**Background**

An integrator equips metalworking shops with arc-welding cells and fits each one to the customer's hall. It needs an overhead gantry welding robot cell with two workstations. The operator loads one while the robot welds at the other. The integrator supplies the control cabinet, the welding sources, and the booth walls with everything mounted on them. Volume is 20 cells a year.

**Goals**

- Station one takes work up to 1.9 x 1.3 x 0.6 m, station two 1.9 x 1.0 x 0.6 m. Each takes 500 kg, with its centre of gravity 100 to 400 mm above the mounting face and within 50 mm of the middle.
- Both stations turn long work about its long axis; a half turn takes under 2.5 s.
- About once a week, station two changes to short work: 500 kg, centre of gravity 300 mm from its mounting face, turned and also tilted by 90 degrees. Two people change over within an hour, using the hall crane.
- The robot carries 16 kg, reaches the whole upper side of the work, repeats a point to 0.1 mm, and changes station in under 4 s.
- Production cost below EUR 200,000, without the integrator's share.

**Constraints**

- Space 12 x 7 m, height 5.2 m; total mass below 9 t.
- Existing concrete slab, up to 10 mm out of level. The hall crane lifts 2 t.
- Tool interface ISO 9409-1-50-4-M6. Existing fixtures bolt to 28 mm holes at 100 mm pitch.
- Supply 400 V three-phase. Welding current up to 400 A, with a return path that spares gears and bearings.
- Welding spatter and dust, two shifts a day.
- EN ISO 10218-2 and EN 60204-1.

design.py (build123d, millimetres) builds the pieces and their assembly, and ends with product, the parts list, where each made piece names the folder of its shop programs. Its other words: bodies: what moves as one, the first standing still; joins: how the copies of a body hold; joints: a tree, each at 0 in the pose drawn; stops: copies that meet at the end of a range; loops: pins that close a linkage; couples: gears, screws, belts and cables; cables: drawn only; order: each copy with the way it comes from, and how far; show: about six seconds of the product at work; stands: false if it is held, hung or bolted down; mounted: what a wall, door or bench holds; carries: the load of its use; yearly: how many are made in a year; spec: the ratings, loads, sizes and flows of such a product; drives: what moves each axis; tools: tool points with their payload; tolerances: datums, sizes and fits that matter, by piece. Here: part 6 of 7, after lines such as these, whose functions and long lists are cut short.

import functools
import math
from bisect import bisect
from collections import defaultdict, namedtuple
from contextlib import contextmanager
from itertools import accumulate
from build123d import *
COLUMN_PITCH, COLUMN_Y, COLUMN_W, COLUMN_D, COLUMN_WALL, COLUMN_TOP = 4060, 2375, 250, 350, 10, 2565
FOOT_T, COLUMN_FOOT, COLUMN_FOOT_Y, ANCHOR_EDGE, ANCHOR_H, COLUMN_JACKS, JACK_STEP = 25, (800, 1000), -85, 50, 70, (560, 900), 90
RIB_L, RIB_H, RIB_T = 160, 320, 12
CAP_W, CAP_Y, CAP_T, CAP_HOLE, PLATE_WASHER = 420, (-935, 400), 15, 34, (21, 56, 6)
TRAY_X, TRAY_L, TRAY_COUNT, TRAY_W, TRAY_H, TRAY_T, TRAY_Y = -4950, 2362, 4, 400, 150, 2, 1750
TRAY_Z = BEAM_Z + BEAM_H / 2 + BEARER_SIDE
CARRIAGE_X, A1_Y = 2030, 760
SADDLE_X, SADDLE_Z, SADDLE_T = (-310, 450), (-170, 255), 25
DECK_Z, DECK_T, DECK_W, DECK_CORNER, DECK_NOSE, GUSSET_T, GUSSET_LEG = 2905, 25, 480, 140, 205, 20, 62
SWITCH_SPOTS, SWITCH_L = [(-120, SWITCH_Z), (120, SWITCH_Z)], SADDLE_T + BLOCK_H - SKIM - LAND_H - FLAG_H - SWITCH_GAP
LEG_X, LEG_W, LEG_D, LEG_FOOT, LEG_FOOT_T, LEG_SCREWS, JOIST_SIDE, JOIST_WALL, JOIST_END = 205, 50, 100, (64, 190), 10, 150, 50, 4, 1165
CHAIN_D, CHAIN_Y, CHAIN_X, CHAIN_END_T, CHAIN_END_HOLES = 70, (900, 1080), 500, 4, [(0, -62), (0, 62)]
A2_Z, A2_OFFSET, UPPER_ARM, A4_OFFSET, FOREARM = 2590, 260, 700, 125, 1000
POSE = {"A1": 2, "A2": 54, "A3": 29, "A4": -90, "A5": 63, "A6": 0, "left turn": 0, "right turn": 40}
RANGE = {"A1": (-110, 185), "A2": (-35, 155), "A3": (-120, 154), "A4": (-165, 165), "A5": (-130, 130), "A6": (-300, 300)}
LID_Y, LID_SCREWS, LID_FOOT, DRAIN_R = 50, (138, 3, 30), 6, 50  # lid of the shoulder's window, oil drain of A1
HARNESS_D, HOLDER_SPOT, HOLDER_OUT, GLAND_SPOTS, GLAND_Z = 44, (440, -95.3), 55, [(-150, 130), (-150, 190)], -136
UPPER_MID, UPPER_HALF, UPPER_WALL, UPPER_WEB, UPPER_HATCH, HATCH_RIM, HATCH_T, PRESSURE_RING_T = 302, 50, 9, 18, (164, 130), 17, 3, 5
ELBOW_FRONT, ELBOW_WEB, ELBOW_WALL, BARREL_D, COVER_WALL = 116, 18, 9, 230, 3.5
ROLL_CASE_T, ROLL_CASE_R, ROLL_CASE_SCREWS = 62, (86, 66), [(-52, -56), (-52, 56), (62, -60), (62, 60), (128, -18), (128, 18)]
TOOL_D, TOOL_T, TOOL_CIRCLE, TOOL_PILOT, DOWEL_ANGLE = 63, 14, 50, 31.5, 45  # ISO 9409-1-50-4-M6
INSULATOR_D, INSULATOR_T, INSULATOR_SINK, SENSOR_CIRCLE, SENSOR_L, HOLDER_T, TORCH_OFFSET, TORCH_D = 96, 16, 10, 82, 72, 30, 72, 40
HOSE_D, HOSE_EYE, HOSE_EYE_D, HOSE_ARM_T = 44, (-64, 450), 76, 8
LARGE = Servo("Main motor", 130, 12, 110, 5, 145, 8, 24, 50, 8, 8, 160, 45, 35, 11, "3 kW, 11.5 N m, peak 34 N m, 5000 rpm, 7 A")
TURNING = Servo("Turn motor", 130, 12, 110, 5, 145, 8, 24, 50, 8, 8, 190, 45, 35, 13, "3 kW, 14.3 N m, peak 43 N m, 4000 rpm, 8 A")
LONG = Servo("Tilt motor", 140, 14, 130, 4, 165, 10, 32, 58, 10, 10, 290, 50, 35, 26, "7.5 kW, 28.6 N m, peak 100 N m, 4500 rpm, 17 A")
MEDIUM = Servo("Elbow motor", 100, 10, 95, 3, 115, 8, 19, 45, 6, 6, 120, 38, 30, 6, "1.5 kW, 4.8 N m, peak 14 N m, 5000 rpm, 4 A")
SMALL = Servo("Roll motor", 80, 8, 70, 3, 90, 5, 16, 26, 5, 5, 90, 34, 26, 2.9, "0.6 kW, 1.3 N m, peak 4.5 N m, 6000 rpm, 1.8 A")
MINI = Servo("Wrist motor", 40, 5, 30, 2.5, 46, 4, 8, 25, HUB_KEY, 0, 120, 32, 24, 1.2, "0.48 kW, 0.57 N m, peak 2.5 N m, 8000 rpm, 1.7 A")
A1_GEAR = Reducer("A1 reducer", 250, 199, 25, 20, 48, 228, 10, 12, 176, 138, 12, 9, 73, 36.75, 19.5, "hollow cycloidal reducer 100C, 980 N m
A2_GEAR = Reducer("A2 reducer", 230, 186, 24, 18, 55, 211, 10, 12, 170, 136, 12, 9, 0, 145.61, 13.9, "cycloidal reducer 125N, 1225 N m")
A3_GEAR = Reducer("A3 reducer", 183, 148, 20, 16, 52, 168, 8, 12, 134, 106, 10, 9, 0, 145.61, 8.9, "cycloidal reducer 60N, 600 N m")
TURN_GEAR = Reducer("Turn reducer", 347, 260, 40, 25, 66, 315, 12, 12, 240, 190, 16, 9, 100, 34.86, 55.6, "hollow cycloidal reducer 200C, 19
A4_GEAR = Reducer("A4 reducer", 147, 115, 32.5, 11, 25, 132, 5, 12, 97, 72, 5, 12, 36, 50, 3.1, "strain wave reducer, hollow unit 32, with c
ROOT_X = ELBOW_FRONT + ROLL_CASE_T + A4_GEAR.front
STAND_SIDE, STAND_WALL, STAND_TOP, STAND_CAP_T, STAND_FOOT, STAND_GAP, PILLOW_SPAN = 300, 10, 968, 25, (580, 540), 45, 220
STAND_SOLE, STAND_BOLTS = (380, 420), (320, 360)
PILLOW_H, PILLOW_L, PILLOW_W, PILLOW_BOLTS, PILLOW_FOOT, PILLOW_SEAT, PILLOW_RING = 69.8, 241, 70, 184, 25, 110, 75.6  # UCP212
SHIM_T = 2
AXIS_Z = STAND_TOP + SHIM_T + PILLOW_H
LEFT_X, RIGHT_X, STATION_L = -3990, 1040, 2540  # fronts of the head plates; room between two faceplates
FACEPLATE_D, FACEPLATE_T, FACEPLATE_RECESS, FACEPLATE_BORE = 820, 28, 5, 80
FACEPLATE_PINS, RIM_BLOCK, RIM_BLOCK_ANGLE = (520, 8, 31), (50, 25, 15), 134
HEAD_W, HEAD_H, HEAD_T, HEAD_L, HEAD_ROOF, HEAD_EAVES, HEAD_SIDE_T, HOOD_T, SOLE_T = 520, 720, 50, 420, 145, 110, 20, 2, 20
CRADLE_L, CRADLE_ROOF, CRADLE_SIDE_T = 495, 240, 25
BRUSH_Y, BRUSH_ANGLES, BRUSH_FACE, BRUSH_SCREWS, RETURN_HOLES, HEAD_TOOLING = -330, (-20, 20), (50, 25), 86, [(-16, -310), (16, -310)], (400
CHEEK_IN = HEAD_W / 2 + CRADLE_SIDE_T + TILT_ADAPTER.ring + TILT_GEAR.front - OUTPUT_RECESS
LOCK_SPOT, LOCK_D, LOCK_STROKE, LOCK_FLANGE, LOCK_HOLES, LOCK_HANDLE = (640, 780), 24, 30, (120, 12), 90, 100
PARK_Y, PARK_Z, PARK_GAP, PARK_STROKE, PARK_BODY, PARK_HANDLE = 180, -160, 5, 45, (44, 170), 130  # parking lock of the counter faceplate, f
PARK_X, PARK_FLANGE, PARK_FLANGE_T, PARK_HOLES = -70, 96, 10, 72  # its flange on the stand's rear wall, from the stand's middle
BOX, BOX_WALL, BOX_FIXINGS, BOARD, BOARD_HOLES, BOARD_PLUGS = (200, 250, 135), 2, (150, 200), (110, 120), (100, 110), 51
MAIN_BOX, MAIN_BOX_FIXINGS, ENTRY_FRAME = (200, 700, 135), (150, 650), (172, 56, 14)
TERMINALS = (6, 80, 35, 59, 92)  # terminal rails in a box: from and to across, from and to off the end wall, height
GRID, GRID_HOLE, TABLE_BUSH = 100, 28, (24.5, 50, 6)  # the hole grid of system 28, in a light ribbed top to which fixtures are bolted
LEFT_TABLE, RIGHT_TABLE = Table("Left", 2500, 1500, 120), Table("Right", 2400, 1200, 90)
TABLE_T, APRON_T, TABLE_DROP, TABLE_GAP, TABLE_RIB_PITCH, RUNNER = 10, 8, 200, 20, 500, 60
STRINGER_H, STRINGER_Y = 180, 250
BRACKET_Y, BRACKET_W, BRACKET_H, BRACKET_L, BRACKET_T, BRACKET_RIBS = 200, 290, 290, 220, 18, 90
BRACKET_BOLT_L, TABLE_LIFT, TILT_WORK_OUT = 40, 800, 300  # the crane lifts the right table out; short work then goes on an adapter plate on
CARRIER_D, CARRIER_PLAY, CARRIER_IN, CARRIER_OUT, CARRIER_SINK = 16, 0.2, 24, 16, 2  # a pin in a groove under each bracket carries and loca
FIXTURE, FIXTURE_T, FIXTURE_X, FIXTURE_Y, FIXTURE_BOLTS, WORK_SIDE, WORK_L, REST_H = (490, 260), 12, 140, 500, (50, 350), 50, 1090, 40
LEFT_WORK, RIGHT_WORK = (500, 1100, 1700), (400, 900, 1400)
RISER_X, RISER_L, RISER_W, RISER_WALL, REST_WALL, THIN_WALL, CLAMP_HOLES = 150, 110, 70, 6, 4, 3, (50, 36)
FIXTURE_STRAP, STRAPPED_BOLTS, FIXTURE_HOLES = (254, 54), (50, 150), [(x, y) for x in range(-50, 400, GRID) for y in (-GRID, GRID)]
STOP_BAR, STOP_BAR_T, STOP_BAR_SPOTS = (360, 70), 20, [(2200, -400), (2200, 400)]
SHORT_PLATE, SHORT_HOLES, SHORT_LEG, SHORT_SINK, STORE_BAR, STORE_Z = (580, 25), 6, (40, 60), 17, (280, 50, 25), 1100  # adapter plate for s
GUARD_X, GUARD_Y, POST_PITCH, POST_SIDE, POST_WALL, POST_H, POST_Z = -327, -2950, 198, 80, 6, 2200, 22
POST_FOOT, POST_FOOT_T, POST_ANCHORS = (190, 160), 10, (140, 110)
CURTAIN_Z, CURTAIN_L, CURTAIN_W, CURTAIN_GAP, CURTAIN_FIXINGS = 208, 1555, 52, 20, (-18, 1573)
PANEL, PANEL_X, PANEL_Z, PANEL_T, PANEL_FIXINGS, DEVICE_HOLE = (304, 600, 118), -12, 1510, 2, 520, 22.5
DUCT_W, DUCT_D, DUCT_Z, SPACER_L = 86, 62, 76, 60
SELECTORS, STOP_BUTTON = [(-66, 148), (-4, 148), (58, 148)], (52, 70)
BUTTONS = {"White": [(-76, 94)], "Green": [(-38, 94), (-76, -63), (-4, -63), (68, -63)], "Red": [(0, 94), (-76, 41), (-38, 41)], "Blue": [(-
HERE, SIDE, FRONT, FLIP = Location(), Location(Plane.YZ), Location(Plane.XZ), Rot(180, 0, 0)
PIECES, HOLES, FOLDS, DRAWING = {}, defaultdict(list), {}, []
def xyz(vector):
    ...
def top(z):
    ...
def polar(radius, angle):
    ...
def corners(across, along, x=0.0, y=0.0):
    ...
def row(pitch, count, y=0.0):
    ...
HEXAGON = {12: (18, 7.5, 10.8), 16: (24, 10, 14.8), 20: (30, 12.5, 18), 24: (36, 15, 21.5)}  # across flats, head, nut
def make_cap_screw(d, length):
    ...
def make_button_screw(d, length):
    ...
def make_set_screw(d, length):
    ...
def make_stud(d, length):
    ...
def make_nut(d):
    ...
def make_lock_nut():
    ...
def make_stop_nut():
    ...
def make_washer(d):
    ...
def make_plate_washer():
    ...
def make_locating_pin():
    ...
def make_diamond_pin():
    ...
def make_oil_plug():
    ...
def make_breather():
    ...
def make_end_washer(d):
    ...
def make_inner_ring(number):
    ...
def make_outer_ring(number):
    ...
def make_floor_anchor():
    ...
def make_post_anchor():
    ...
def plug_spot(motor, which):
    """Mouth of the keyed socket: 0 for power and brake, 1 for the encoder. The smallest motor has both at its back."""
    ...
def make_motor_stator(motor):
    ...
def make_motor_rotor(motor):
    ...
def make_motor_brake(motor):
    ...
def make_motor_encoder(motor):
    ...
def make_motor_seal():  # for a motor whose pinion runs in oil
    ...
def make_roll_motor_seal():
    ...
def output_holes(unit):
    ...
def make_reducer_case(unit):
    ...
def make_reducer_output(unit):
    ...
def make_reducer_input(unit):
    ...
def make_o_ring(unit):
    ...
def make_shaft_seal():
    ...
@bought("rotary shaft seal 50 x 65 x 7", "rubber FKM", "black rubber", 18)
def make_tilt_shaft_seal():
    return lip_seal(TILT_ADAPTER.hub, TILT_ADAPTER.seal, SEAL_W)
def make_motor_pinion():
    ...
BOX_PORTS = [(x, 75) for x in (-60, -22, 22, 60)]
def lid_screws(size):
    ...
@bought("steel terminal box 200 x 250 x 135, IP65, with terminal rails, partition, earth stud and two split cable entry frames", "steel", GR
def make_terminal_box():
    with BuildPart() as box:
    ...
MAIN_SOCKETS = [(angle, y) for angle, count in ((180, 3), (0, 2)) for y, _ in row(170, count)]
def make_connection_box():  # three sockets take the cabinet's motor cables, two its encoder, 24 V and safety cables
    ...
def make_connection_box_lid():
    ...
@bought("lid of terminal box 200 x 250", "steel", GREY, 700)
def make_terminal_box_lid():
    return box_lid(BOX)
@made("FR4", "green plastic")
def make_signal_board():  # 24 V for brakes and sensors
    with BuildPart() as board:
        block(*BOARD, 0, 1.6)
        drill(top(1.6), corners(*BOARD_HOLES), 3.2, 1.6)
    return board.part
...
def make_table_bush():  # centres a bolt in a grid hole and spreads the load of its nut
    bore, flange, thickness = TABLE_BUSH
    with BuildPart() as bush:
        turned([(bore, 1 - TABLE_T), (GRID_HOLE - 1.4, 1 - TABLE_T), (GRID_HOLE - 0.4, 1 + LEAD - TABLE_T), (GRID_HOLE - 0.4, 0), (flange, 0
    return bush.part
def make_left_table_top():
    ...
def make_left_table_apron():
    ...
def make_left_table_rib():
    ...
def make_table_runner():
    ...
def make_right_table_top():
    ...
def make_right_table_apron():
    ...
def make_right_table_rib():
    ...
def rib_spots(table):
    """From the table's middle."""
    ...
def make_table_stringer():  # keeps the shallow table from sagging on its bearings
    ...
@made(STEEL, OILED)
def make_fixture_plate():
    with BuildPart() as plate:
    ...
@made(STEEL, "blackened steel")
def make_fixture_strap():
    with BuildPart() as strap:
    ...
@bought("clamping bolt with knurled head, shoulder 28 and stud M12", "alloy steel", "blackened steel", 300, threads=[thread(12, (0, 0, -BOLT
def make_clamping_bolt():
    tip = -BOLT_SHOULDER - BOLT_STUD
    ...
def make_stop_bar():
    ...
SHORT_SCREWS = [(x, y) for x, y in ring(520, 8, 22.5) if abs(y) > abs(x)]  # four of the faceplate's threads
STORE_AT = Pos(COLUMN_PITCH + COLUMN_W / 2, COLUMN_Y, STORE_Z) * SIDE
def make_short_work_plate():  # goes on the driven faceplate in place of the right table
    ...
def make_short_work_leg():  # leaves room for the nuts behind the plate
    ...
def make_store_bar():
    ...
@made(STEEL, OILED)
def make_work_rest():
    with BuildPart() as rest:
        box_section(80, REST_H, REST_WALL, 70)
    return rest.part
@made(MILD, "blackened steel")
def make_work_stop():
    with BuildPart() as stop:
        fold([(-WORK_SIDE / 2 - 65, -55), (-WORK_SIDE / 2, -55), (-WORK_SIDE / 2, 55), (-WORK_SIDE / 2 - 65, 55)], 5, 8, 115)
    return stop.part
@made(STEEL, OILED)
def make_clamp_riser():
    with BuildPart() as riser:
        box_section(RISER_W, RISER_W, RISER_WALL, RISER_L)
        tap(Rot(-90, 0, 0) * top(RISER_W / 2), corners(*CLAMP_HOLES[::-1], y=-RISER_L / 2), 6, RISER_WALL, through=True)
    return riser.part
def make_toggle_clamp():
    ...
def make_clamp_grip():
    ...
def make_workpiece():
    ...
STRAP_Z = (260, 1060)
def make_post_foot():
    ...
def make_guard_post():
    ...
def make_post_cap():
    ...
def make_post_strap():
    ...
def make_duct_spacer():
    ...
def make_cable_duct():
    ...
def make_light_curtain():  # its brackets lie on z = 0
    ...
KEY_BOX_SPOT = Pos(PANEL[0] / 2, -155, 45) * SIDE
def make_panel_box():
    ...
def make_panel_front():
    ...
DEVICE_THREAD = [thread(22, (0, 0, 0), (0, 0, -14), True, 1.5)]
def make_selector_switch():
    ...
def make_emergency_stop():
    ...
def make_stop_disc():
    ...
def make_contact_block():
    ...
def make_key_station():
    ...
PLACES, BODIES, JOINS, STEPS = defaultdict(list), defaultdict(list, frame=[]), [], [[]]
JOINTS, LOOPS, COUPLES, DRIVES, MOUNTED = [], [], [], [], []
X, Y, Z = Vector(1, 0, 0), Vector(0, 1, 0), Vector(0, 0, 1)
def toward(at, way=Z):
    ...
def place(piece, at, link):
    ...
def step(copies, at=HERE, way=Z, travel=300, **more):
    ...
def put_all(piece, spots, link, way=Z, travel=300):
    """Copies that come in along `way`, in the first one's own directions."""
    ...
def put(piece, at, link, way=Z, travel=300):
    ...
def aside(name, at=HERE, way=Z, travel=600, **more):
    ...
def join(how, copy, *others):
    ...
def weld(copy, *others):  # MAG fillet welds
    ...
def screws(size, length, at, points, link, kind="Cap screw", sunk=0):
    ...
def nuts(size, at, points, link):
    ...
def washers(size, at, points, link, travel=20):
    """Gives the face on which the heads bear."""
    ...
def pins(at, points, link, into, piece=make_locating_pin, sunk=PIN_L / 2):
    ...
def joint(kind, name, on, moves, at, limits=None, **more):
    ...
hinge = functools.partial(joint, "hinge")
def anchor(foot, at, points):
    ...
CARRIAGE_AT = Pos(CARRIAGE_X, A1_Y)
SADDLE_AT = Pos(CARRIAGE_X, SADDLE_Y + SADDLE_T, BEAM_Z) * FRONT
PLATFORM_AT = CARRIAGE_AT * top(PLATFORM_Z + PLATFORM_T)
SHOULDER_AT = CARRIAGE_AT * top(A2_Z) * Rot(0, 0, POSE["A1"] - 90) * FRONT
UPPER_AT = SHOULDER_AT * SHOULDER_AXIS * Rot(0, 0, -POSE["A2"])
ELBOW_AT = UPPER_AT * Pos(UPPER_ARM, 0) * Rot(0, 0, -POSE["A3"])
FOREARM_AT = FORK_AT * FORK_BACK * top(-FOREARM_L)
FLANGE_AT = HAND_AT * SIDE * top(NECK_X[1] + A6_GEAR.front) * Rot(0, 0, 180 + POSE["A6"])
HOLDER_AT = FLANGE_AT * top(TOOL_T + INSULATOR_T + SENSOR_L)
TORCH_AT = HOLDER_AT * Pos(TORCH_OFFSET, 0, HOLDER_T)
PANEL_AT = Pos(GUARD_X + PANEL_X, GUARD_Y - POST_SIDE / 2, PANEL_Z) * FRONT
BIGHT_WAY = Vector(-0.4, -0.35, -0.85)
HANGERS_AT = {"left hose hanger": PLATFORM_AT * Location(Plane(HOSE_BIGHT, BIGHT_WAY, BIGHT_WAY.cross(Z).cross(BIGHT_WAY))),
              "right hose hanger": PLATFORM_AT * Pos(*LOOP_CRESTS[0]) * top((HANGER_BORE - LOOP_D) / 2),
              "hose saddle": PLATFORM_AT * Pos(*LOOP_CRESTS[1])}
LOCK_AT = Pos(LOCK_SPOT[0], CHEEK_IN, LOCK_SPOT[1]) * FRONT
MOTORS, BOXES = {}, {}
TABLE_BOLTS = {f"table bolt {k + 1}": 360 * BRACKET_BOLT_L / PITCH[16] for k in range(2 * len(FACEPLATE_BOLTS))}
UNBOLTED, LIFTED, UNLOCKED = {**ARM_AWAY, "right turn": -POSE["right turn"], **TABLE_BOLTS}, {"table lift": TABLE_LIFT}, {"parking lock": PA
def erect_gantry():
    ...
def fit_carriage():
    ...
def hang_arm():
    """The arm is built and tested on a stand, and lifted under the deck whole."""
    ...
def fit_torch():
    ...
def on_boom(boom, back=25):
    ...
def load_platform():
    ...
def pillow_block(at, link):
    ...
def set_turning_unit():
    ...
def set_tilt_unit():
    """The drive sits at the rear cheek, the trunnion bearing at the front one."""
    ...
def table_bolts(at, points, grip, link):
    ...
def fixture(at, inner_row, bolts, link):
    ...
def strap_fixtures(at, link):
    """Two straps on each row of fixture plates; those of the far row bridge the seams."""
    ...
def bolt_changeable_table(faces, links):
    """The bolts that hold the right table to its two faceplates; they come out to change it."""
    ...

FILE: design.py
def lay_table(table, pieces, head_x, works):
    """Counter bearing, both faceplates, and the table between them with its fixtures."""
    link, face_x = f"{table.name.lower()} table", head_x + FACEPLATE_BACK + FACEPLATE_T
    head, tail = ends = ("right faceplate", "counter faceplate") if table is RIGHT_TABLE else (link, link)
    turn = Pos(face_x, 0, AXIS_Z) * Rot(POSE[f"{table.name.lower()} turn"], 0, 0)
    faces = [turn * SIDE, turn * Pos(STATION_L, 0) * Rot(0, 0, 180) * SIDE]
    stand_at = Pos(face_x + STATION_L + FACEPLATE_T + STAND_GAP + STAND_SIDE / 2, 0)
    foot = put(make_stand_foot, stand_at, "frame")
    screws(20, 40, stand_at * top(40), jack_spots(STAND_FOOT), "frame", "Set screw")
    anchor(foot, stand_at * top(FOOT_T), anchor_spots(STAND_FOOT))
    with aside("stand"):
        sole = put(make_stand_sole, stand_at * top(FOOT_T), "frame")
        stand = weld(put(make_stand, stand_at * top(2 * FOOT_T), "frame"), sole)
        weld(put(make_stand_cap, stand_at * top(STAND_TOP - STAND_CAP_T), "frame"), stand)
    screws(16, 45, stand_at * top(2 * FOOT_T), corners(*STAND_BOLTS), "frame", "Bolt")
    if table is RIGHT_TABLE:
        lock = stand_at * PARK_SEAT
        step([place(make_parking_lock, lock, "frame"), place(make_parking_lock_bolt, lock, "parking bolt")], lock)
        screws(8, 20, lock * top(PARK_FLANGE_T), corners(PARK_HOLES, PARK_HOLES), "frame")
        joint("slide", "parking lock", "frame", "parking bolt", lock * PARK_AXIS * FLIP, (0, PARK_STROKE), after={**UNBOLTED, **LIFTED})
    seats = [stand_at * Pos(x, 0, STAND_TOP) * Rot(0, 0, -90) for x, _ in row(PILLOW_SPAN, 2)]
    put_all(make_pillow_shim, seats, "frame")
    with aside("counter bearing"):
        flange = put(make_journal_flange, at := faces[1] * top(FACEPLATE_RECESS - FACEPLATE_T) * Rot(0, 180, 0), tail)
        join("press", put(make_journal, at, tail), flange)
        for at in seats:
            pillow_block(at * top(SHIM_T), tail)
    screws(16, 45, stand_at * top(STAND_TOP + SHIM_T + PILLOW_FOOT), corners(PILLOW_SPAN, PILLOW_BOLTS), "frame")
    plates, backs = [], []
    for face, end in zip(faces, ends):
        with aside("faceplate", face, travel=100):
            plates.append(put(make_faceplate, face * top(-FACEPLATE_T), end))
            if table is RIGHT_TABLE:
                pins(face, CARRIER_SPOTS, end, plates[-1], make_carrier_pin, 0)
        screws(16, 35, face * top(-16.5), output_holes(TURN_GEAR), end, sunk=20)
    join("press", put(make_sealing_cap, faces[0] * top(FACEPLATE_RECESS + 1 - FACEPLATE_T), head, travel=40), plates[0])
    put(make_zero_tab, tab := faces[0] * top(-FACEPLATE_T) * Rot(0, 180, 0), head, Y)
    screws(8, 20, tab * top(8), TAB_SCREWS, head)
    put(make_rim_block, rim := faces[0] * top(-FACEPLATE_T) * RIM_BLOCK_AT, head, travel=20)
    screws(6, 20, rim * top(RIM_BLOCK[2] - 7), RIM_BLOCK_SCREWS, head, sunk=7)
    start = turn * Pos(TABLE_GAP, 0, -TABLE_DROP)
    middle = start * Pos(table.length / 2, 0)
    under = middle * top(-TABLE_T - table.apron / 2)
    onto_pins = {"path": [*(toward(middle, move) for move in (Z * CARRIER_D, Y * -BRACKET_Y, Z * -(BRACKET_H + 2 * CARRIER_D))), [0, table.width, 0]]}
    with aside(link, way=Y, travel=1000, **(onto_pins if table is RIGHT_TABLE else {})):
        plate = put(pieces[0], middle * top(-TABLE_T), link)
        aprons = put_all(pieces[1], [under * Pos(0, way * (table.width - APRON_T) / 2) * FRONT for way in (-1, 1)], link, -Y)
        ribs = put_all(pieces[2], [under * Pos(x, 0) * SIDE for x in rib_spots(table)], link, -Y)
        weld(plate, *aprons, *ribs)
        for side in aprons:
            weld(side, *ribs)
        if table is LEFT_TABLE:
            for way, side in zip((-1, 1), aprons):
                weld(put(make_table_runner, start * Pos(0, way * (table.width - RUNNER) / 2, -TABLE_T - table.apron - RUNNER / 2) * SIDE, link, -Y), side, *ribs)
        else:
            for y in (-STRINGER_Y, STRINGER_Y):
                weld(put(make_table_stringer, middle * Pos(0, y, -TABLE_T) * FRONT, link, -Y), plate, *ribs[1:-1])
        for at in [face * Pos(way * BRACKET_Y, -TABLE_DROP) for face in faces for way in (-1, 1)]:
            with aside("bracket", at, Y):
                sole = put(make_bracket_foot, at * Pos(0, BRACKET_T) * FRONT, link)
                backs.append(back := weld(put(make_bracket_back, at, link, Y), sole))
                for x, _ in row(BRACKET_RIBS, 2):
                    weld(put(make_bracket_rib, at * Location(Plane((x + RIB_T / 2, BRACKET_T, BRACKET_T), Z, -X)), link, Y), sole, back)
            table_bolts(at * Rot(-90, 0, 0), [(x, -y) for x, y in BRACKET_FEET], BRACKET_T, link)
        for x in works:
            turns = (180, 180) if table is LEFT_TABLE else (0, 180)
            risers = [fixture(start * Pos(x, way * FIXTURE_Y) * Rot(0, 0, angle), way * GRID * (1 if angle else -1), STRAPPED_BOLTS if table is RIGHT_TABLE and way > 0 else FIXTURE_BOLTS, link)
                      for way, angle in zip((-1, 1), turns)]
            for at in risers:
                step([place(piece, at, link) for piece in (make_toggle_clamp, make_clamp_grip)], at)
                screws(6, 10, at * top(4), corners(*CLAMP_HOLES), link)
        if table is RIGHT_TABLE:
            strap_fixtures(start * top(FIXTURE_T), link)
        for spot in STOP_BAR_SPOTS * (table is RIGHT_TABLE):
            put(make_stop_bar, start * Pos(*spot), link)
            table_bolts(start * Pos(*spot), row(3 * GRID, 2), STOP_BAR_T, link)
    if table is LEFT_TABLE:
        for face in faces:
            screws(16, BRACKET_BOLT_L, washers(16, face * top(BRACKET_T), FACEPLATE_BOLTS, link, BRACKET_L - 40), FACEPLATE_BOLTS, link, "Bolt", 125)
    else:
        # The counter faceplate stays on its stand. The table lies on the pins of both faceplates, and is all that joins the two.
        bolt_changeable_table(faces, ends)
        hinge("counter bearing", "frame", tail, stand_at * top(AXIS_Z) * SIDE)
        joint("slide", "table lift", tail, link, middle, (0, TABLE_LIFT), comes_out=True, after=UNBOLTED, holds_by=[backs[-1], plates[1]])
        COUPLES.append({"follows": "counter bearing", "drive": "right turn", "ratio": 1, "between": ["Bracket foot-5", "Carrier pin-1"]})
        put_all(make_workpiece, [start * Pos(x, WORK_L / 2, FIXTURE_T + REST_H + WORK_SIDE / 2) * FRONT for x in works], link, travel=1300)

def set_guard():
    middle, feet, posts = Pos(GUARD_X, GUARD_Y), [], []
    spots, straps = [middle * Pos(x, 0) for x, _ in row(POST_PITCH, 2)], [middle * Pos(0, -24, z) * FRONT for z in STRAP_Z]
    rods = [spot for x, _ in row(POST_PITCH, 2) for spot in corners(*POST_ANCHORS, x)]
    MOUNTED.extend(put_all(make_post_anchor, [middle * Pos(*spot, ANCHOR_H) for spot in rods], "frame"))
    nuts(12, middle * top(POST_Z - POST_FOOT_T - HEXAGON[12][2]), rods, "frame")  # these plumb the light curtains
    with aside("guard posts"):
        posts.append(put(make_guard_post, spots[0] * top(POST_Z), "frame"))
        bars = put_all(make_post_strap, straps, "frame")
        posts.append(put(make_guard_post, spots[1] * top(POST_Z), "frame", X))
        for post, at in zip(posts, spots):
            feet.append(put(make_post_foot, at * top(POST_Z - POST_FOOT_T), "frame", -Z))
            weld(post, feet[-1], put(make_post_cap, at * top(POST_H), "frame"), *bars)
    nuts(12, middle * top(POST_Z), rods, "frame")
    for at, turn in zip(spots, (180, 0)):
        put(make_light_curtain, side := at * top(CURTAIN_Z) * Rot(0, 0, turn) * SIDE * top(POST_SIDE / 2), "frame")
        screws(6, 10, side * top(4), [(0, y) for y in CURTAIN_FIXINGS], "frame")
    put_all(make_duct_spacer, [at * Pos(PANEL_X, 0, 6) for at in straps], "frame", travel=20)
    put(make_cable_duct, middle * Pos(PANEL_X, -30, DUCT_Z), "frame", -Y)
    screws(6, 10, middle * FRONT * top(30 + DUCT_D), [(PANEL_X, z) for z in STRAP_Z], "frame", "Button screw")
    put(make_panel_box, PANEL_AT, "frame")
    screws(6, 10, PANEL_AT * top(BOX_WALL), corners(POST_PITCH, PANEL_FIXINGS, -PANEL_X), "frame")
    put(make_key_station, PANEL_AT * KEY_BOX_SPOT, "frame")
    back = PANEL_AT * top(PANEL[2])
    front = back * top(PANEL_T)
    with aside("panel front", back):
        put(make_panel_front, back, "frame")
        put_all(make_selector_switch, [front * Pos(*spot) for spot in SELECTORS], "frame")
        for (colour, points), finish in zip(BUTTONS.items(), ("white", "#1f8a4c", "#d0301f", "#24508f")):
            PIECES[name := f"{colour} button"] = {"bought": f"illuminated push button 22 mm, {colour.lower()}, 24 V", "material": "PC", "finish": f"{finish} plastic", "grams": 20, "threads": DEVICE_THREAD}
            put_all(name, [front * Pos(*spot) for spot in points], "frame")
        put(make_stop_disc, front * Pos(*STOP_BUTTON), "frame")
        put(make_emergency_stop, front * Pos(*STOP_BUTTON, 1), "frame")
        put_all(make_contact_block, [back * Pos(*spot) for spot in [STOP_BUTTON, *SELECTORS, *sum(BUTTONS.values(), [])]], "frame", -Z)
    screws(5, 12, front, lid_screws(PANEL), "frame", "Button screw")


def store_short_plate():
    """The adapter plate for short work hangs by the screws that also hold it to the driven faceplate."""
    back = STORE_AT * top(STORE_BAR[2] + SHORT_LEG[1])
    with aside("short work plate", back):
        plate = put(make_short_work_plate, back, "frame")
        weld(plate, *put_all(make_short_work_leg, [back * Pos(*spot, -SHORT_LEG[1]) for spot in SHORT_SCREWS], "frame", -Z))
    screws(16, 90, back * top(SHORT_PLATE[1] - SHORT_SINK), SHORT_SCREWS, "frame", sunk=SHORT_SINK)


erect_gantry()
fit_carriage()
hang_arm()
fit_torch()
load_platform()
set_turning_unit()
lay_table(LEFT_TABLE, (make_left_table_top, make_left_table_apron, make_left_table_rib), LEFT_X, LEFT_WORK)
set_tilt_unit()
lay_table(RIGHT_TABLE, (make_right_table_top, make_right_table_apron, make_right_table_rib), RIGHT_X, RIGHT_WORK)
set_guard()
store_short_plate()


# ---------------------------------------------------------------- cables and hoses
CABLES = []
RUBBER, SIGNAL_GREY, HOSE_BLUE, EARTH = "black rubber", "#8d9296 plastic", "#56648a plastic", "#8fb81e plastic"
MOTOR_OF = {"track": (LARGE, 11), "A1": (LARGE, 11), "A2": (LARGE, 11), "A3": (MEDIUM, 9), "A4": (SMALL, 8), "A5": (MINI, 7), "A6": (MINI, 7),
            "left turn": (TURNING, 11), "right turn": (TURNING, 11), "tilt": (LONG, 13)}  # with the diameter of its power and brake cable
ENCODER_D, RETURN_D, STRAP_START = 6, 14, -90


def via(link, *points, at=HERE):
    """Points on one link, each (x, y, z) or (x, y, z, heading), in the directions of `at`."""
    return [(link, (at * Pos(*p[:3])).position, Vector(toward(at, Vector(p[3]))) if p[3:] else None) for p in points]


def cable(d, *stretches, finish=RUBBER):
    points = sum(stretches, [])
    chords = [(b[1] - a[1]).normalized() for a, b in zip(points, points[1:])]
    ways = [a + b for a, b in zip([chords[0], *chords], [*chords, chords[-1]])]
    CABLES.append({"d": d, "finish": finish, "through": [[link, xyz(p), xyz((way if given is None else given).normalized())] for (link, p, given), way in zip(points, ways)]})


def backward(stretch):
    return [(link, p, None if way is None else -way) for link, p, way in stretch[::-1]]


def in_box(name, *points):
    return via("carriage" if name == "carriage" else "frame", *points, at=BOXES[name])


def box_end(name):
    return (MAIN_BOX if name == "column" else BOX)[1] / 2


def out_of_box(name, port, end=1, shift=(0, 0)):
    """From the terminal rail out through an entry frame: power at ports 0 and 1, signals and 24 V at 2 and 3."""
    (x, z), way = (a + b for a, b in zip(BOX_PORTS[port], shift)), Y * end
    return in_box(name, *[(x, end * (box_end(name) + y), z, way) for y in (-TERMINALS[2], -15, ENTRY_FRAME[2] + 6)])


def wire_box(name):
    _, edge, near, far, high = TERMINALS
    outer, inner = box_end(name) - near, box_end(name) - far
    if name == "column":
        for k, (angle, along) in enumerate(MAIN_SOCKETS):  # from each socket to its terminals
            way, y = (-1, -along) if angle else (1, along)
            cable(10, in_box(name, (way * (MAIN_BOX[0] / 2 - 20), y, BOX_PORTS[0][1], X * -way), (way * (20 + 12 * (k % 3)), math.copysign(inner, y + 1), BOX_PORTS[0][1], Y * math.copysign(1, y + 1))))
    else:
        for d, x in ((16, 10 - edge), (10, edge - 10)):  # from rail to rail, beside the board
            cable(d, in_box(name, (x, -inner, high - 10), (x, inner, high - 10)))
        for x, y, end in ((-40, BOARD_PLUGS, -1), (-26, BOARD_PLUGS, -1), (10, BOARD_PLUGS, -1), (48, 36, -1), (28, BOARD_PLUGS, 1)):  # the board's 24 V, second channel, commands, sensors and brakes
            cable(4, in_box(name, (x, end * y, 22, Z), (20 + x / 2, end * 36, high - 35), (45 + x / 2, end * inner, high - 18, Y * end)), finish=HOSE_BLUE)
    cable(4, in_box(name, (4 - edge, outer - 4, high, Z), (-40, outer - 90, BOX[2], Z)), finish=EARTH)  # earth to the lid
    cable(4, in_box(name, (4 - edge, -outer, 40, -Y), (-BOX_FIXINGS[0] / 2, -outer - 10, BOX_WALL + 6, -Z)), finish=EARTH)  # earth to the frame under the box


def plug(axis, which, link):
    motor = MOTOR_OF[axis][0]
    return via(link, (*plug_spot(motor, which), Z if motor is MINI else -X), at=MOTORS[axis])


def motor_cables(axis, link, route):
    """Power with brake, and encoder; route gives the way of each from its terminal box."""
    for which, d in enumerate((MOTOR_OF[axis][1], ENCODER_D)):
        cable(d, route(which), plug(axis, which, link))


def down_from_platform(which, shift, spot):
    return out_of_box("carriage", which, 1, shift) + via("carriage", (HARNESS_HOLE[0] + spot[0], HARNESS_HOLE[1] + spot[1], -3, -Z), at=PLATFORM_AT)


def in_conduit(u, v):
    """From the shoulder's lid over the holder on the upper arm into the elbow, with a loop for each of A2 and A3."""
    x, y = HOLDER_SPOT[0], HOLDER_SPOT[1] - HOLDER_OUT
    return (via("shoulder", (v, LID_Y + 10, -u, -Y), (v, -60, -u, -Y), at=SHOULDER_AT)
            + via("upper arm", (30 + u, v - 410, 100, (1, -1, 2)), (140 + u, -350, 320 - v, (0.6, 1, 0.6)), (x - 40, y + v, UPPER_MID - u, X), (x + 25, y + v, UPPER_MID - u, X),
                  (620 + v, -330, 220 - u, (0, -1, -0.6)), (500, -450 - v, 80 - u, (-1, 0, -0.6)), (400 - v, -250, -u, Y), at=UPPER_AT)
            + via("elbow", (-215 - v, -40, -u, Y), (-215 - v, 30, -u, Y), at=ELBOW_AT))


def through_a1(port, shift, u, v):
    return down_from_platform(port, shift, (u - 15, -v)) + via("carriage", (u, -v, DECK_Z + 40, -Z), (u, -v, DECK_Z - 110, -Z), at=CARRIAGE_AT)


def arm_route(k, which):
    """Through the bore of A1, in the conduit to the elbow, and through the bore of A4."""
    u, v = polar((10, 17)[which], 72 * k + 36 * which)
    way = through_a1(2 * which, polar(9.5, 72 * k), u, v)
    if k == 0:
        return way + via("shoulder", (v, 125, -u, -Y), (55, 78 - 8 * which, -12 * which, X), (112, 50 - 8 * which, -10 - 30 * which), at=SHOULDER_AT)
    way += in_conduit(u, v)
    if k == 1:
        return way + via("elbow", (-170, 88, 19 - 34 * which, X), (-122, 40, 19 - 34 * which), at=ELBOW_AT)
    if k == 2:
        return way + via("elbow", (-150, 110, -45 - 10 * which, X), (-25 - 30 * which, 90 + 10 * which, -10, X), at=ELBOW_AT)
    a, b = polar(6, 45 + 180 * k + 90 * which)
    way += via("elbow", (-130, A4_OFFSET + a, b + 35, X), (10, A4_OFFSET + a, b + 35, X), (ELBOW_FRONT - 10, A4_OFFSET + a, b, X), (ROOT_X + 10, A4_OFFSET + a, b, X), at=ELBOW_AT)
    return way + via("forearm", *[(*polar(42, 180 * k + 90 * (which + n)), 70 + 36 * n) for n in range(8)], at=FOREARM_AT)  # this coil takes the twist, and lets the wrist be drawn out


def wire_carriage():
    cable(HARNESS_D, in_conduit(0, 0), finish="black plastic")  # corrugated conduit
    for k, link in enumerate(("shoulder", "elbow", "elbow", "forearm", "forearm")):
        motor_cables(f"A{k + 2}", link, functools.partial(arm_route, k))
    motor_cables("A1", "carriage", lambda w: down_from_platform(1 + 2 * w, (-7, 0), (18 + 12 * w, 28)) + via("carriage", (-50, 175 - 20 * w, 3120 + 40 * w), at=CARRIAGE_AT))
    motor_cables("track", "carriage", lambda w: down_from_platform(1 + 2 * w, (7, 0), (22 + 14 * w, 0)) + via("carriage", (230, 230, 3150 + 20 * w), (520, 420, 3050 + 35 * w, Y), at=CARRIAGE_AT))
    for (x, z), lift in zip(SWITCH_SPOTS, (-8, 8)):
        cable(5, down_from_platform(3, (0, lift), (26 + lift, -26)), via("carriage", (x * 0.9, 300, 3120), (x, 440, 2930, -Z), at=CARRIAGE_AT), via("carriage", (x, z, SADDLE_T + 25, -Z), at=SADDLE_AT))


def lay_chains():
    """The left chain carries the servo cables, the right one welding current, gas, water and wire."""
    floor, tow = (z + CHAIN_END_T + CHAIN_D / 2 for z in (TRAY_Z + TRAY_T, JOIST_Z + JOIST_SIDE / 2))
    left, right = (A1_Y + y for y in CHAIN_Y)
    cable(CHAIN_D, via("frame", (-CHAIN_X, left, floor, -X), (-2200, left, floor, -X), (-2460, left, 3325, Z), (-2200, left, 3585, X), (-1950, left, 3525, (1, 0, -0.4))),
          via("carriage", (-560, CHAIN_Y[0], 3345, (1, 0, 0.08)), (-LEG_X, CHAIN_Y[0], tow, X), at=CARRIAGE_AT))
    cable(CHAIN_D, via("frame", (CHAIN_X, right, floor, X), (3920, right, floor, X), (4180, right, 3325, Z), (3920, right, 3585, -X)),
          via("carriage", (760, CHAIN_Y[1], 3322, (-1, 0, -0.12)), (LEG_X, CHAIN_Y[1], tow, -X), at=CARRIAGE_AT))
    back = COLUMN_Y + COLUMN_D / 2 + 40
    media, lead = (via("frame", (x, back + 380, 15, -Y), (x, back + 90, 300)) for x in (190, 230))  # welding lead, gas, water and wire come over the floor, past the box
    for way, y, d, start, shift in ((-1, left, 26, out_of_box("column", 0), 0), (-1, left, 18, out_of_box("column", 2), 30), (1, right, 30, media, 0), (1, right, 22, lead, 30)):
        x, side = start[-1][1].X, way * (CAP_W / 2 + 30 + shift)  # up the middle column
        cable(d, start, via("frame", (x, back, 1650, Z), (x, back + 30 * way + 30, 2150, Z), (side, back - 60, COLUMN_TOP)),
              via("frame", (way * (shift - 13), 0, 0, (way * 0.2, -1, 0)), at=TRAY_PORTS[way]), via("frame", (way * CHAIN_X, y + shift - 12, floor, X * way)))
    cable(26, via("carriage", (-LEG_X, CHAIN_Y[0], tow, X), (-90, 760, tow + 20, -Y), (-60, 340, 3330), (10, -200, 3335, -Y), (65, -355, 3370, X), at=CARRIAGE_AT), backward(out_of_box("carriage", 0, -1)))
    cable(18, via("carriage", (-LEG_X, CHAIN_Y[0] + 22, tow, X), (-68, 760, tow + 20, -Y), (-38, 340, 3330), (34, -200, 3365, -Y), (130, -350, 3410, X), at=CARRIAGE_AT), backward(out_of_box("carriage", 2, -1)))
    tail = lambda dy: via("carriage", (LEG_X, CHAIN_Y[1] + dy, tow, -X), (90 - dy, 940, tow + 25, -Y), at=CARRIAGE_AT)
    first, second = (PLATFORM_AT * Pos(x, y) * Rot(0, 0, turn) for x, y, turn in FEEDER_SPOTS)
    buffer = PLATFORM_AT * Pos(*DRIVE_SPOT)
    cable(26, tail(18), via("carriage", (-120, 420, 90), (-700, 200, 60), (-1000, 0, 95, -Y), at=PLATFORM_AT), via("carriage", (-128, 0, 110, X), at=first))
    cable(26, tail(-18), via("carriage", (300, 480, 40), (620, 200, 40), (730, -150, 20, -Y), (640, -330, -40), (470, -400, 60, -X), at=PLATFORM_AT), via("carriage", (-128, 0, 110, X), at=second))
    cable(10, tail(0), via("carriage", (20, 380, 110), (0, -90, 110, -Y), at=PLATFORM_AT), via("carriage", (122, 0, 110, -X), at=buffer), finish=SIGNAL_GREY)
    cable(10, via("carriage", (-122, 0, 110, -X), at=buffer), via("carriage", (128, 0, 110, -X), at=first), finish=SIGNAL_GREY)
    return first, second


def hang_hoses(first, second):
    eye = ELBOW_AT * ROLL_FACE_AT * Pos(*HOSE_EYE, ROLL_CASE_T)
    for d, (u, v), finish, end in ((HOSE_D, (8, 0), RUBBER, via("tool", (0, 0, HOSE_NIPPLE_L, -Z), at=TORCH_AT * HOSE_NIPPLE)),
                                   (14, (-22, -6), HOSE_BLUE, via("tool", (130, -120, 60, -X), (0, -72, 55, Y), at=TORCH_AT)),
                                   (8, (-16, 20), SIGNAL_GREY, via("tool", (120, 70, 50, -X), (-10, 70, 60, -X), (-52, 28, 60, -Y), at=HOLDER_AT))):
        cable(d, via("carriage", (FEEDER_OUTLET[0] + u - 8, v, FEEDER_OUTLET[1] if d == HOSE_D else 180, Z), at=first),
              via("carriage", (-500, -130, 480), (*HOSE_CREST, (-0.4, -1, 0)), (*HOSE_BIGHT, BIGHT_WAY), (-790, -480, 120, -Z), (-790, -500, -330, -Z), (-745, -520, -640), (-570, -600, -910), at=PLATFORM_AT * Pos(u, v)),
              via("elbow", (-v, -u, -80, Z), (-v, -u, 60, Z), (40 - v, -90 - u, 370), at=eye), end, finish=finish)
    # the collision sensor's lead runs in the middle of the harness, leaves the elbow by a gland and is strapped round the forearm
    cable(6, through_a1(3, (0, 0), 0, 0), in_conduit(0, 0), via("elbow", (-190, 110, -45), (*GLAND_SPOTS[0], GLAND_Z + 35, -Z), (*GLAND_SPOTS[0], GLAND_Z - 30, -Z), (-50, 190, -280, (1, 0.6, -0.3)), (170, 320, -260, X), at=ELBOW_AT),
          via("forearm", *[(*polar(80, STRAP_START + 45 * k), 250 + 22 * k) for k in range(5)], (*polar(84, STRAP_START + 200), 450), (-130, 90, 600), (-260, 95, 760), (-180, 120, 840), (-60, 135, 730), at=FOREARM_AT),
          via("tool", (110, 0, 10), (46, 0, TOOL_T + INSULATOR_T + 20, -X), at=FLANGE_AT))
    # the parked tungsten torch's hoses hang in two loops
    parked = PLATFORM_AT * Pos(*PARKING_SPOT)
    (x, y, z), (rise, run) = LOOP_CRESTS[1], polar(HOSE_BEND, HOSE_WRAP)
    onto, off = ((x + way * run, y, z + rise - HOSE_BEND, (-rise, 0, way * run)) for way in (1, -1))
    loop = [(440, -50, 480), (540, -60, 750), (*LOOP_CRESTS[0], X), (870, -330, 590), (915, -460, 270), (990, -540, 0), (1120, -560, -150, X), (1240, -590, 5), (1270, -610, 360, Z), onto, (*LOOP_CRESTS[1], -X)]
    cable(LOOP_D, via("carriage", (FEEDER_OUTLET[0], 0, FEEDER_OUTLET[1], Z), at=second), via("carriage", *loop, off, (710, -560, 310), (620, -400, 70), (640, 0, 90, Y), at=PLATFORM_AT),
          via("carriage", (50, 0, 170, -X), at=parked))
    cable(22, via("carriage", (FEEDER_OUTLET[0] - 50, 0, 180, Z), at=second),
          via("carriage", *[(x + 15, y - 70, z + 10) for x, y, z, *_ in loop[:-1]], (1040, -705, 760, -X), (890, -670, 400), (760, -560, 105), (600, -470, 30), (560, 60, 150, Y), at=PLATFORM_AT),
          via("carriage", (32, 0, 225, -X), at=parked), finish=SIGNAL_GREY)
    hooks = [via(name, (0, 0, d / 2 + HANGER_EYE), at=at) for (name, at), d in zip(HANGERS_AT.items(), (HANGER_D, HANGER_D, SADDLE_STRAP_D))]
    hooks.append(via("carriage", HOSE_CREST, at=PLATFORM_AT * top(HOSE_D / 2)))
    for (boom, back, drop), hook in zip(((LEFT_BOOM, 25, 260), (CROSS_BOOM, 25, 180), (RIGHT_BOOM, 25, 320), (LEFT_BOOM, INNER_BALANCER, 260)), hooks):
        cable(3, via("carriage", (0, 0, -drop), at=on_boom(boom, back)), hook, finish="steel")


def wire_stations():
    (left, left_return), (right, right_return) = ([Pos(x, y, AXIS_Z + z) for y, z in HOOD_PORTS] for x in (LEFT_X - HEAD_L, RIGHT_X - CRADLE_L))
    into_head = lambda port, y: out_of_box("left", port) + via("frame", (-10, y, 0, X), (15, y, 0, X), at=left)
    loop = [(-380, -190, 60, (1, 0.4, 0)), (-310, -200, -70), (-290, -240, -430), (-240, -60, -590), (-170, 140, -480), (-150, 100, -160)]  # slack for the whole tilt
    into_cradle = lambda port, dx, y, z: (out_of_box("right", port, 1, (dx, 0)) + via("frame", *loop, at=right * Pos(z, y, z)) + via("cradle", (-40, y, z, X), (15, y, z, X), at=right))
    motor_cables("left turn", "frame", lambda w: into_head(1 + w, -16 * w) + via("frame", (80 - 35 * w, 135, 35, Z), at=left))
    motor_cables("right turn", "cradle", lambda w: into_cradle(1 + w, 7, 14 - 12 * w, 14) + via("cradle", (90, 130 - 15 * w, 160, Z), (150 - 35 * w, 140, 340, Z), at=right))
    motor_cables("tilt", "cradle", lambda w: into_cradle(1 + w, -7, -14, 12 - 14 * w) + via("cradle", (120, -40 * w - 45, 130, Z), at=right))
    cable(5, out_of_box("right", 3), via("frame", (165, -230, 830, (1, 0.6, 0)), (200, 100, 790), (300, CHEEK_IN - LOCK_SWITCH[2], LOCK_SPOT[1], X)), via("frame", (*LOCK_SWITCH, X), at=LOCK_AT), finish=SIGNAL_GREY)
    parking = PLACES["Parking lock"][0] * PARK_AXIS * top(PARK_BODY[1])  # its lead runs over the floor, behind the table and the tilt unit
    cable(5, out_of_box("right", 3, -1), via("frame", (-30, -300, 200), (-60, 250, 2.5, Y), (-60, 850, 2.5, Y), (100, 1000, 2.5, X)),
          via("frame", (-190, 1000, 2.5, X), (70, 600, 2.5, -Y), (70, 300, 200, Z), (70, 200, 790, Z), at=PLACES["Stand foot"][1]), via("frame", (0, 0, 0, -Z), at=parking))
    floor = lambda x, y, lane, dy, d: via("frame", (x - 60 + dy, 1000, d / 2, Y), ((x - 480) / 2, y - dy, d / 2), (-480 - 110 * lane + dy, 1780, d / 2, Y), (-480 - 110 * lane + dy, 2650, d / 2, Y))
    for name, link, head_x, port, x, y, lane in (("left", "frame", LEFT_X, left_return, LEFT_X - HEAD_L - 65, 1450, 1), ("right", "cradle", RIGHT_X, right_return, -120, 1400, 0)):
        for d, ports, dy in ((20, 0, 0), (12, 2, 24)):  # over the floor to the middle column
            cable(d, out_of_box(name, ports, -1), via("frame", (x - 60 + dy, 250, 70)), floor(x, y, lane, dy, d), via("frame", (-300, 2870 - dy, 70 + 30 * lane, X)), backward(out_of_box("column", lane + ports, -1)))
        for way, hole, brush in zip((-1, 1), RETURN_HOLES, BRUSH_SPOTS):  # a return lead of 50 mm2 from each brush, outside the boxes, to the welding source
            head, dy = Pos(head_x, 0, AXIS_Z) * SIDE, 8 * way - 50
            slack = [(-150, 20, -110), (-170, 250, -430), (-240, 80, -555), (-290, -150, -430), (-310, -40, -10), (-380, -30, 120, -X), (-480, 0, -60)] if link == "cradle" else [(-130, 30, -110)]
            cable(RETURN_D, via(link, (-way * (BRUSH_FACE[0] / 2 + 6), 0, 44, X * -way), at=head * brush), via(link, (*hole, -5, -Z), (*hole, -HEAD_T - 40, -Z), at=head),
                  via(link, (25, 8 * way, 0, -X), (-30, 8 * way, 0, -X), at=port), via("frame", *slack, at=port * Pos(8 * way, 8 * way)), via("frame", (x - 60 + dy, 400, 70)), floor(x, y, lane, dy, RETURN_D),
                  via("frame", (-480 - 110 * lane + dy, 2970, RETURN_D / 2, Y)))


def wire_panel():
    bottom, floor = -PANEL[1] / 2, -PANEL_Z
    cable(16, via("frame", (0, bottom + 60, 24, -Y), (0, bottom - 20, 24, -Y), (22, bottom - 150, 20, -Y), (22, floor + 85, 20, -Y), (22, floor + 36, 62, (0, -0.4, 1)), (22, floor + 8, 150, Z), at=PANEL_AT), finish=SIGNAL_GREY)  # on through the floor's duct
    for k, (x, y) in enumerate([STOP_BUTTON, *SELECTORS, *sum(BUTTONS.values(), [])]):
        cable(3, via("frame", (0, bottom + 60, 24, Y), (x, y - 40, 12 + 2 * k, Y), (x, y, PANEL[2] - 45, Z), at=PANEL_AT), finish=HOSE_BLUE)
    for way in (-1, 1):
        x = way * (POST_PITCH + POST_SIDE + CURTAIN_W + 2 * CURTAIN_GAP) / 2 - PANEL_X
        cable(7, via("frame", (x, floor + CURTAIN_Z, -POST_SIDE / 2 - 22, -Y), (x, floor + 90, -90), (x / 2, floor + 4, -170), at=PANEL_AT), finish=SIGNAL_GREY)
    cable(20, via("frame", (-60, 0, 40, -X), at=PANEL_AT * KEY_BOX_SPOT), via("frame", (170, -800, 30), (70, -1260, 25), (55, floor + 34, 25, -Y), at=PANEL_AT), finish=SIGNAL_GREY)


for box_name in BOXES:
    wire_box(box_name)
wire_carriage()
hang_hoses(*lay_chains())
wire_stations()
wire_panel()


def pose(seconds, track, turn, *angles, **more):
    return {"move": {"track": track, "right turn": turn, **dict(zip(RANGE, angles)), **more}, "seconds": seconds}


SEAMS = [(0, -4, -0.1, -12.3, 16.9, 7.4, -0.4, 9), (0, -9, -0.9, -22.1, 32, 10.2, -2.7, 17.7), (0, -15, -1.8, -28.9, 44.3, 10.5, -5.3, 25.9),
         (0, -22, -3, -32.9, 54.5, 9.1, -8, 34.8), (150, -22, 5.8, -44.4, 67.7, 10.8, -7.5, 34.3), (300, -22, 14.5, -31.5, 54.9, 17.4, -9.5, 33.2),
         (300, -15, 13.4, -27.9, 45.2, 16.7, -5.7, 24.9), (300, -9, 13, -21.7, 33.9, 14.3, -2.7, 17.3), (300, -4, 13, -12.9, 21.1, 8.8, -0.4, 9.4)]
SHOW = [*({**pose(0.4, *point), "steady": True} for point in SEAMS), pose(0.7, 300, -4, 0, -60, 30, 60, -35, -40),
        pose(2, -3600, -40, -30, -60, 30, 60, -35, -40, **{"left turn": 360}), pose(0.7, -3500, -40, -12.5, -26.5, 21.6, 12.1, -1.3, 3.1, **TABLE_BOLTS),
        pose(0.6, -3500, -40, -30, -60, 30, 0, 0, 0, **LIFTED), {"move": UNLOCKED, "seconds": 0.2}, {"move": {"tilt": 90}, "seconds": 1},
        *({"move": dict.fromkeys(joints, 0), "seconds": seconds} for joints, seconds in ((["tilt"], 1), (UNLOCKED, 0.2), (LIFTED, 0.6), (TABLE_BOLTS, 0.2))),
        pose(1.8, 0, 0, 0, -60, 30, 0, 0, 0), pose(0.7, 0, 0, 0, 0, 0, 0, 0, 0)]

if __name__ == "__main__":
    assembly = Compound(children=[
        *[at * make_column_foot() for at in PLACES["Column foot"]],  # Column foot
        *[at * make_column() for at in PLACES["Column"]],  # Column
        *[at * make_foot_rib() for at in PLACES["Foot rib"]],  # Foot rib
        *[at * make_column_haunch() for at in PLACES["Column haunch"]],  # Column haunch
        *[at * make_column_soffit() for at in PLACES["Column soffit"]],  # Column soffit
        *[at * make_column_cap() for at in PLACES["Column cap"]],  # Column cap
        *[at * make_set_screw(20, 40) for at in PLACES["Set screw M20x40"]],  # Set screw M20x40
        *[at * make_floor_anchor() for at in PLACES["Floor anchor"]],  # Floor anchor
        *[at * make_nut(20) for at in PLACES["Nut M20"]],  # Nut M20
        *[at * make_plate_washer() for at in PLACES["Plate washer"]],  # Plate washer
        *[at * make_store_bar() for at in PLACES["Store bar"]],  # Store bar
        PLACES["Connection box"][0] * make_connection_box(),  # Connection box-1
        *[at * make_cap_screw(6, 10) for at in PLACES["Cap screw M6x10"]],  # Cap screw M6x10
        PLACES["Connection box lid"][0] * make_connection_box_lid(),  # Connection box lid-1
        *[at * make_button_screw(5, 12) for at in PLACES["Button screw M5x12"]],  # Button screw M5x12
        *[at * make_beam() for at in PLACES["Beam"]],  # Beam
        *[at * make_beam_end() for at in PLACES["Beam end"]],  # Beam end
        *[at * make_beam_pad() for at in PLACES["Beam pad"]],  # Beam pad
        *[at * make_tray_bearer() for at in PLACES["Tray bearer"]],  # Tray bearer
        *[at * make_end_stop() for at in PLACES["End stop"]],  # End stop
        *[at * make_stop_rib() for at in PLACES["Stop rib"]],  # Stop rib
        *[at * make_stud(20, 110) for at in PLACES["Stud M20x110"]],  # Stud M20x110
        *[at * make_lock_nut() for at in PLACES["Lock nut"]],  # Lock nut
        *[at * make_rail_seat() for at in PLACES["Rail seat"]],  # Rail seat
        *[at * make_set_screw(10, 16) for at in PLACES["Set screw M10x16"]],  # Set screw M10x16
        *[at * make_cap_screw(10, 20) for at in PLACES["Cap screw M10x20"]],  # Cap screw M10x20
        *[at * make_seat_resin() for at in PLACES["Seat resin"]],  # Seat resin
        *[at * make_switch_flag() for at in PLACES["Switch flag"]],  # Switch flag
        *[at * make_cap_screw(8, 30) for at in PLACES["Cap screw M8x30"]],  # Cap screw M8x30
        *[at * make_rail() for at in PLACES["Rail"]],  # Rail
        *[at * make_guide_block() for at in PLACES["Guide block"]],  # Guide block
        *[at * make_rack() for at in PLACES["Rack"]],  # Rack
        *[at * make_cap_screw(8, 40) for at in PLACES["Cap screw M8x40"]],  # Cap screw M8x40
        *[at * make_buffer() for at in PLACES["Buffer"]],  # Buffer
        *[at * make_tray() for at in PLACES["Tray"]],  # Tray
        *[at * make_tray_grommet() for at in PLACES["Tray grommet"]],  # Tray grommet
        *[at * make_button_screw(6, 10) for at in PLACES["Button screw M6x10"]],  # Button screw M6x10
        *[at * make_chain_end() for at in PLACES["Chain end"]],  # Chain end
        *[at * make_cap_screw(6, 16) for at in PLACES["Cap screw M6x16"]],  # Cap screw M6x16
        *[at * make_plain_washer() for at in PLACES["Plain washer"]],  # Plain washer
        *[at * make_stop_nut() for at in PLACES["Stop nut"]],  # Stop nut
        PLACES["Deck"][0] * make_deck(),  # Deck-1
        *[at * make_deck_gusset() for at in PLACES["Deck gusset"]],  # Deck gusset

        *[at * make_cap_screw(10, 35) for at in PLACES["Cap screw M10x35"]],  # Cap screw M10x35
        PLACES["Saddle"][0] * make_saddle(),  # Saddle-1
        *[at * make_cap_screw(10, 30) for at in PLACES["Cap screw M10x30"]],  # Cap screw M10x30
        PLACES["Greaser axle"][0] * make_greaser_axle(),  # Greaser axle-1
        PLACES["Felt pinion"][0] * make_felt_pinion(),  # Felt pinion-1
        *[at * make_cap_screw(8, 35) for at in PLACES["Cap screw M8x35"]],  # Cap screw M8x35
        PLACES["Track gearbox"][0] * make_track_gearbox(),  # Track gearbox-1
        PLACES["Track gearbox output"][0] * make_track_gearbox_output(),  # Track gearbox output-1
        PLACES["Track gearbox input"][0] * make_track_gearbox_input(),  # Track gearbox input-1
        PLACES["Track pinion"][0] * make_track_pinion(),  # Track pinion-1
        *[at * make_washer(10) for at in PLACES["Washer M10"]],  # Washer M10
        PLACES["End washer M10"][0] * make_end_washer(10),  # End washer M10-1
        *[at * make_cap_screw(10, 25) for at in PLACES["Cap screw M10x25"]],  # Cap screw M10x25
        *[at * make_motor_stator(LARGE) for at in PLACES["Main motor stator"]],  # Main motor stator
        *[at * make_motor_rotor(LARGE) for at in PLACES["Main motor rotor"]],  # Main motor rotor
        *[at * make_motor_brake(LARGE) for at in PLACES["Main motor brake"]],  # Main motor brake
        *[at * make_motor_encoder(LARGE) for at in PLACES["Main motor encoder"]],  # Main motor encoder
        *[at * make_cap_screw(8, 25) for at in PLACES["Cap screw M8x25"]],  # Cap screw M8x25
        PLACES["Set screw M6x6"][0] * make_set_screw(6, 6),  # Set screw M6x6-1
        PLACES["Grease cartridge"][0] * make_grease_cartridge(),  # Grease cartridge-1
        *[at * make_limit_switch() for at in PLACES["Limit switch"]],  # Limit switch
        PLACES["Base"][0] * make_base(),  # Base-1
        PLACES["Harness tube"][0] * make_harness_tube(),  # Harness tube-1
        *[at * make_locating_pin() for at in PLACES["Locating pin"]],  # Locating pin
        *[at * make_diamond_pin() for at in PLACES["Diamond pin"]],  # Diamond pin
        *[at * make_oil_plug() for at in PLACES["Oil plug"]],  # Oil plug
        *[at * make_breather() for at in PLACES["Breather"]],  # Breather
        PLACES["A1 reducer case"][0] * make_reducer_case(A1_GEAR),  # A1 reducer case-1
        PLACES["A1 reducer output"][0] * make_reducer_output(A1_GEAR),  # A1 reducer output-1
        PLACES["A1 reducer input"][0] * make_reducer_input(A1_GEAR),  # A1 reducer input-1
        PLACES["A1 reducer O-ring"][0] * make_o_ring(A1_GEAR),  # A1 reducer O-ring-1
        PLACES["Bearing 6812 inner ring"][0] * make_inner_ring("6812"),  # Bearing 6812 inner ring-1
        PLACES["Bearing 6812 outer ring"][0] * make_outer_ring("6812"),  # Bearing 6812 outer ring-1
        *[at * make_motor_seal() for at in PLACES["Motor seal"]],  # Motor seal
        *[at * make_motor_pinion() for at in PLACES["Motor pinion"]],  # Motor pinion
        *[at * make_end_washer(8) for at in PLACES["End washer M8"]],  # End washer M8
        *[at * make_cap_screw(8, 20) for at in PLACES["Cap screw M8x20"]],  # Cap screw M8x20
        PLACES["Shoulder"][0] * make_shoulder(),  # Shoulder-1
        PLACES["Conduit seal"][0] * make_conduit_seal(),  # Conduit seal-1
        *[at * make_cap_screw(12, 40) for at in PLACES["Cap screw M12x40"]],  # Cap screw M12x40
        PLACES["Shoulder lid"][0] * make_shoulder_lid(),  # Shoulder lid-1
        *[at * make_cap_screw(5, 16) for at in PLACES["Cap screw M5x16"]],  # Cap screw M5x16
        *[at * make_elbow_grommet() for at in PLACES["Elbow grommet"]],  # Elbow grommet
        PLACES["Shoulder adapter"][0] * make_shoulder_adapter(),  # Shoulder adapter-1
        *[at * make_shaft_seal() for at in PLACES["Shaft seal"]],  # Shaft seal
        PLACES["A2 reducer case"][0] * make_reducer_case(A2_GEAR),  # A2 reducer case-1
        PLACES["A2 reducer output"][0] * make_reducer_output(A2_GEAR),  # A2 reducer output-1
        PLACES["A2 reducer input"][0] * make_reducer_input(A2_GEAR),  # A2 reducer input-1
        PLACES["A2 reducer O-ring"][0] * make_o_ring(A2_GEAR),  # A2 reducer O-ring-1
        *[at * make_cap_screw(10, 70) for at in PLACES["Cap screw M10x70"]],  # Cap screw M10x70
        PLACES["Shoulder cap"][0] * make_shoulder_cap(),  # Shoulder cap-1
        *[at * make_cap_screw(5, 14) for at in PLACES["Cap screw M5x14"]],  # Cap screw M5x14
        PLACES["Upper arm"][0] * make_upper_arm(),  # Upper arm-1
        PLACES["Harness holder"][0] * make_harness_holder(),  # Harness holder-1
        PLACES["Elbow"][0] * make_elbow(),  # Elbow-1
        *[at * make_dowel() for at in PLACES["Dowel"]],  # Dowel
        PLACES["Small diamond pin"][0] * make_small_diamond_pin(),  # Small diamond pin-1
        PLACES["Elbow adapter"][0] * make_elbow_adapter(),  # Elbow adapter-1
        PLACES["Elbow motor stator"][0] * make_motor_stator(MEDIUM),  # Elbow motor stator-1
        PLACES["Elbow motor rotor"][0] * make_motor_rotor(MEDIUM),  # Elbow motor rotor-1
        PLACES["Elbow motor brake"][0] * make_motor_brake(MEDIUM),  # Elbow motor brake-1
        PLACES["Elbow motor encoder"][0] * make_motor_encoder(MEDIUM),  # Elbow motor encoder-1
        PLACES["A3 reducer case"][0] * make_reducer_case(A3_GEAR),  # A3 reducer case-1
        PLACES["A3 reducer output"][0] * make_reducer_output(A3_GEAR),  # A3 reducer output-1
        PLACES["A3 reducer input"][0] * make_reducer_input(A3_GEAR),  # A3 reducer input-1
        PLACES["A3 reducer O-ring"][0] * make_o_ring(A3_GEAR),  # A3 reducer O-ring-1
        *[at * make_cap_screw(8, 60) for at in PLACES["Cap screw M8x60"]],  # Cap screw M8x60
        PLACES["Cap screw M6x40"][0] * make_cap_screw(6, 40),  # Cap screw M6x40-1
        PLACES["Shoulder pressure ring"][0] * make_shoulder_pressure_ring(),  # Shoulder pressure ring-1
        PLACES["Shoulder hatch"][0] * make_shoulder_hatch(),  # Shoulder hatch-1
        PLACES["Elbow pressure ring"][0] * make_elbow_pressure_ring(),  # Elbow pressure ring-1
        *[at * make_cap_screw(10, 40) for at in PLACES["Cap screw M10x40"]],  # Cap screw M10x40
        PLACES["Elbow hatch"][0] * make_elbow_hatch(),  # Elbow hatch-1
        PLACES["Roll gear case"][0] * make_roll_gear_case(),  # Roll gear case-1
        PLACES["Roll tube"][0] * make_roll_tube(),  # Roll tube-1
        PLACES["Roll motor stator"][0] * make_motor_stator(SMALL),  # Roll motor stator-1
        PLACES["Roll motor rotor"][0] * make_motor_rotor(SMALL),  # Roll motor rotor-1
        PLACES["Roll motor brake"][0] * make_motor_brake(SMALL),  # Roll motor brake-1
        PLACES["Roll motor encoder"][0] * make_motor_encoder(SMALL),  # Roll motor encoder-1
        PLACES["Roll motor seal"][0] * make_roll_motor_seal(),  # Roll motor seal-1
        PLACES["Roll pinion"][0] * make_roll_pinion(),  # Roll pinion-1
        PLACES["End washer M5"][0] * make_end_washer(5),  # End washer M5-1
        *[at * make_cap_screw(6, 60) for at in PLACES["Cap screw M6x60"]],  # Cap screw M6x60
        PLACES["Hose arm"][0] * make_hose_arm(),  # Hose arm-1
        PLACES["Hose grommet"][0] * make_hose_grommet(),  # Hose grommet-1
        *[at * make_cap_screw(6, 80) for at in PLACES["Cap screw M6x80"]],  # Cap screw M6x80
        PLACES["A4 reducer case"][0] * make_reducer_case(A4_GEAR),  # A4 reducer case-1
        PLACES["A4 reducer output"][0] * make_reducer_output(A4_GEAR),  # A4 reducer output-1
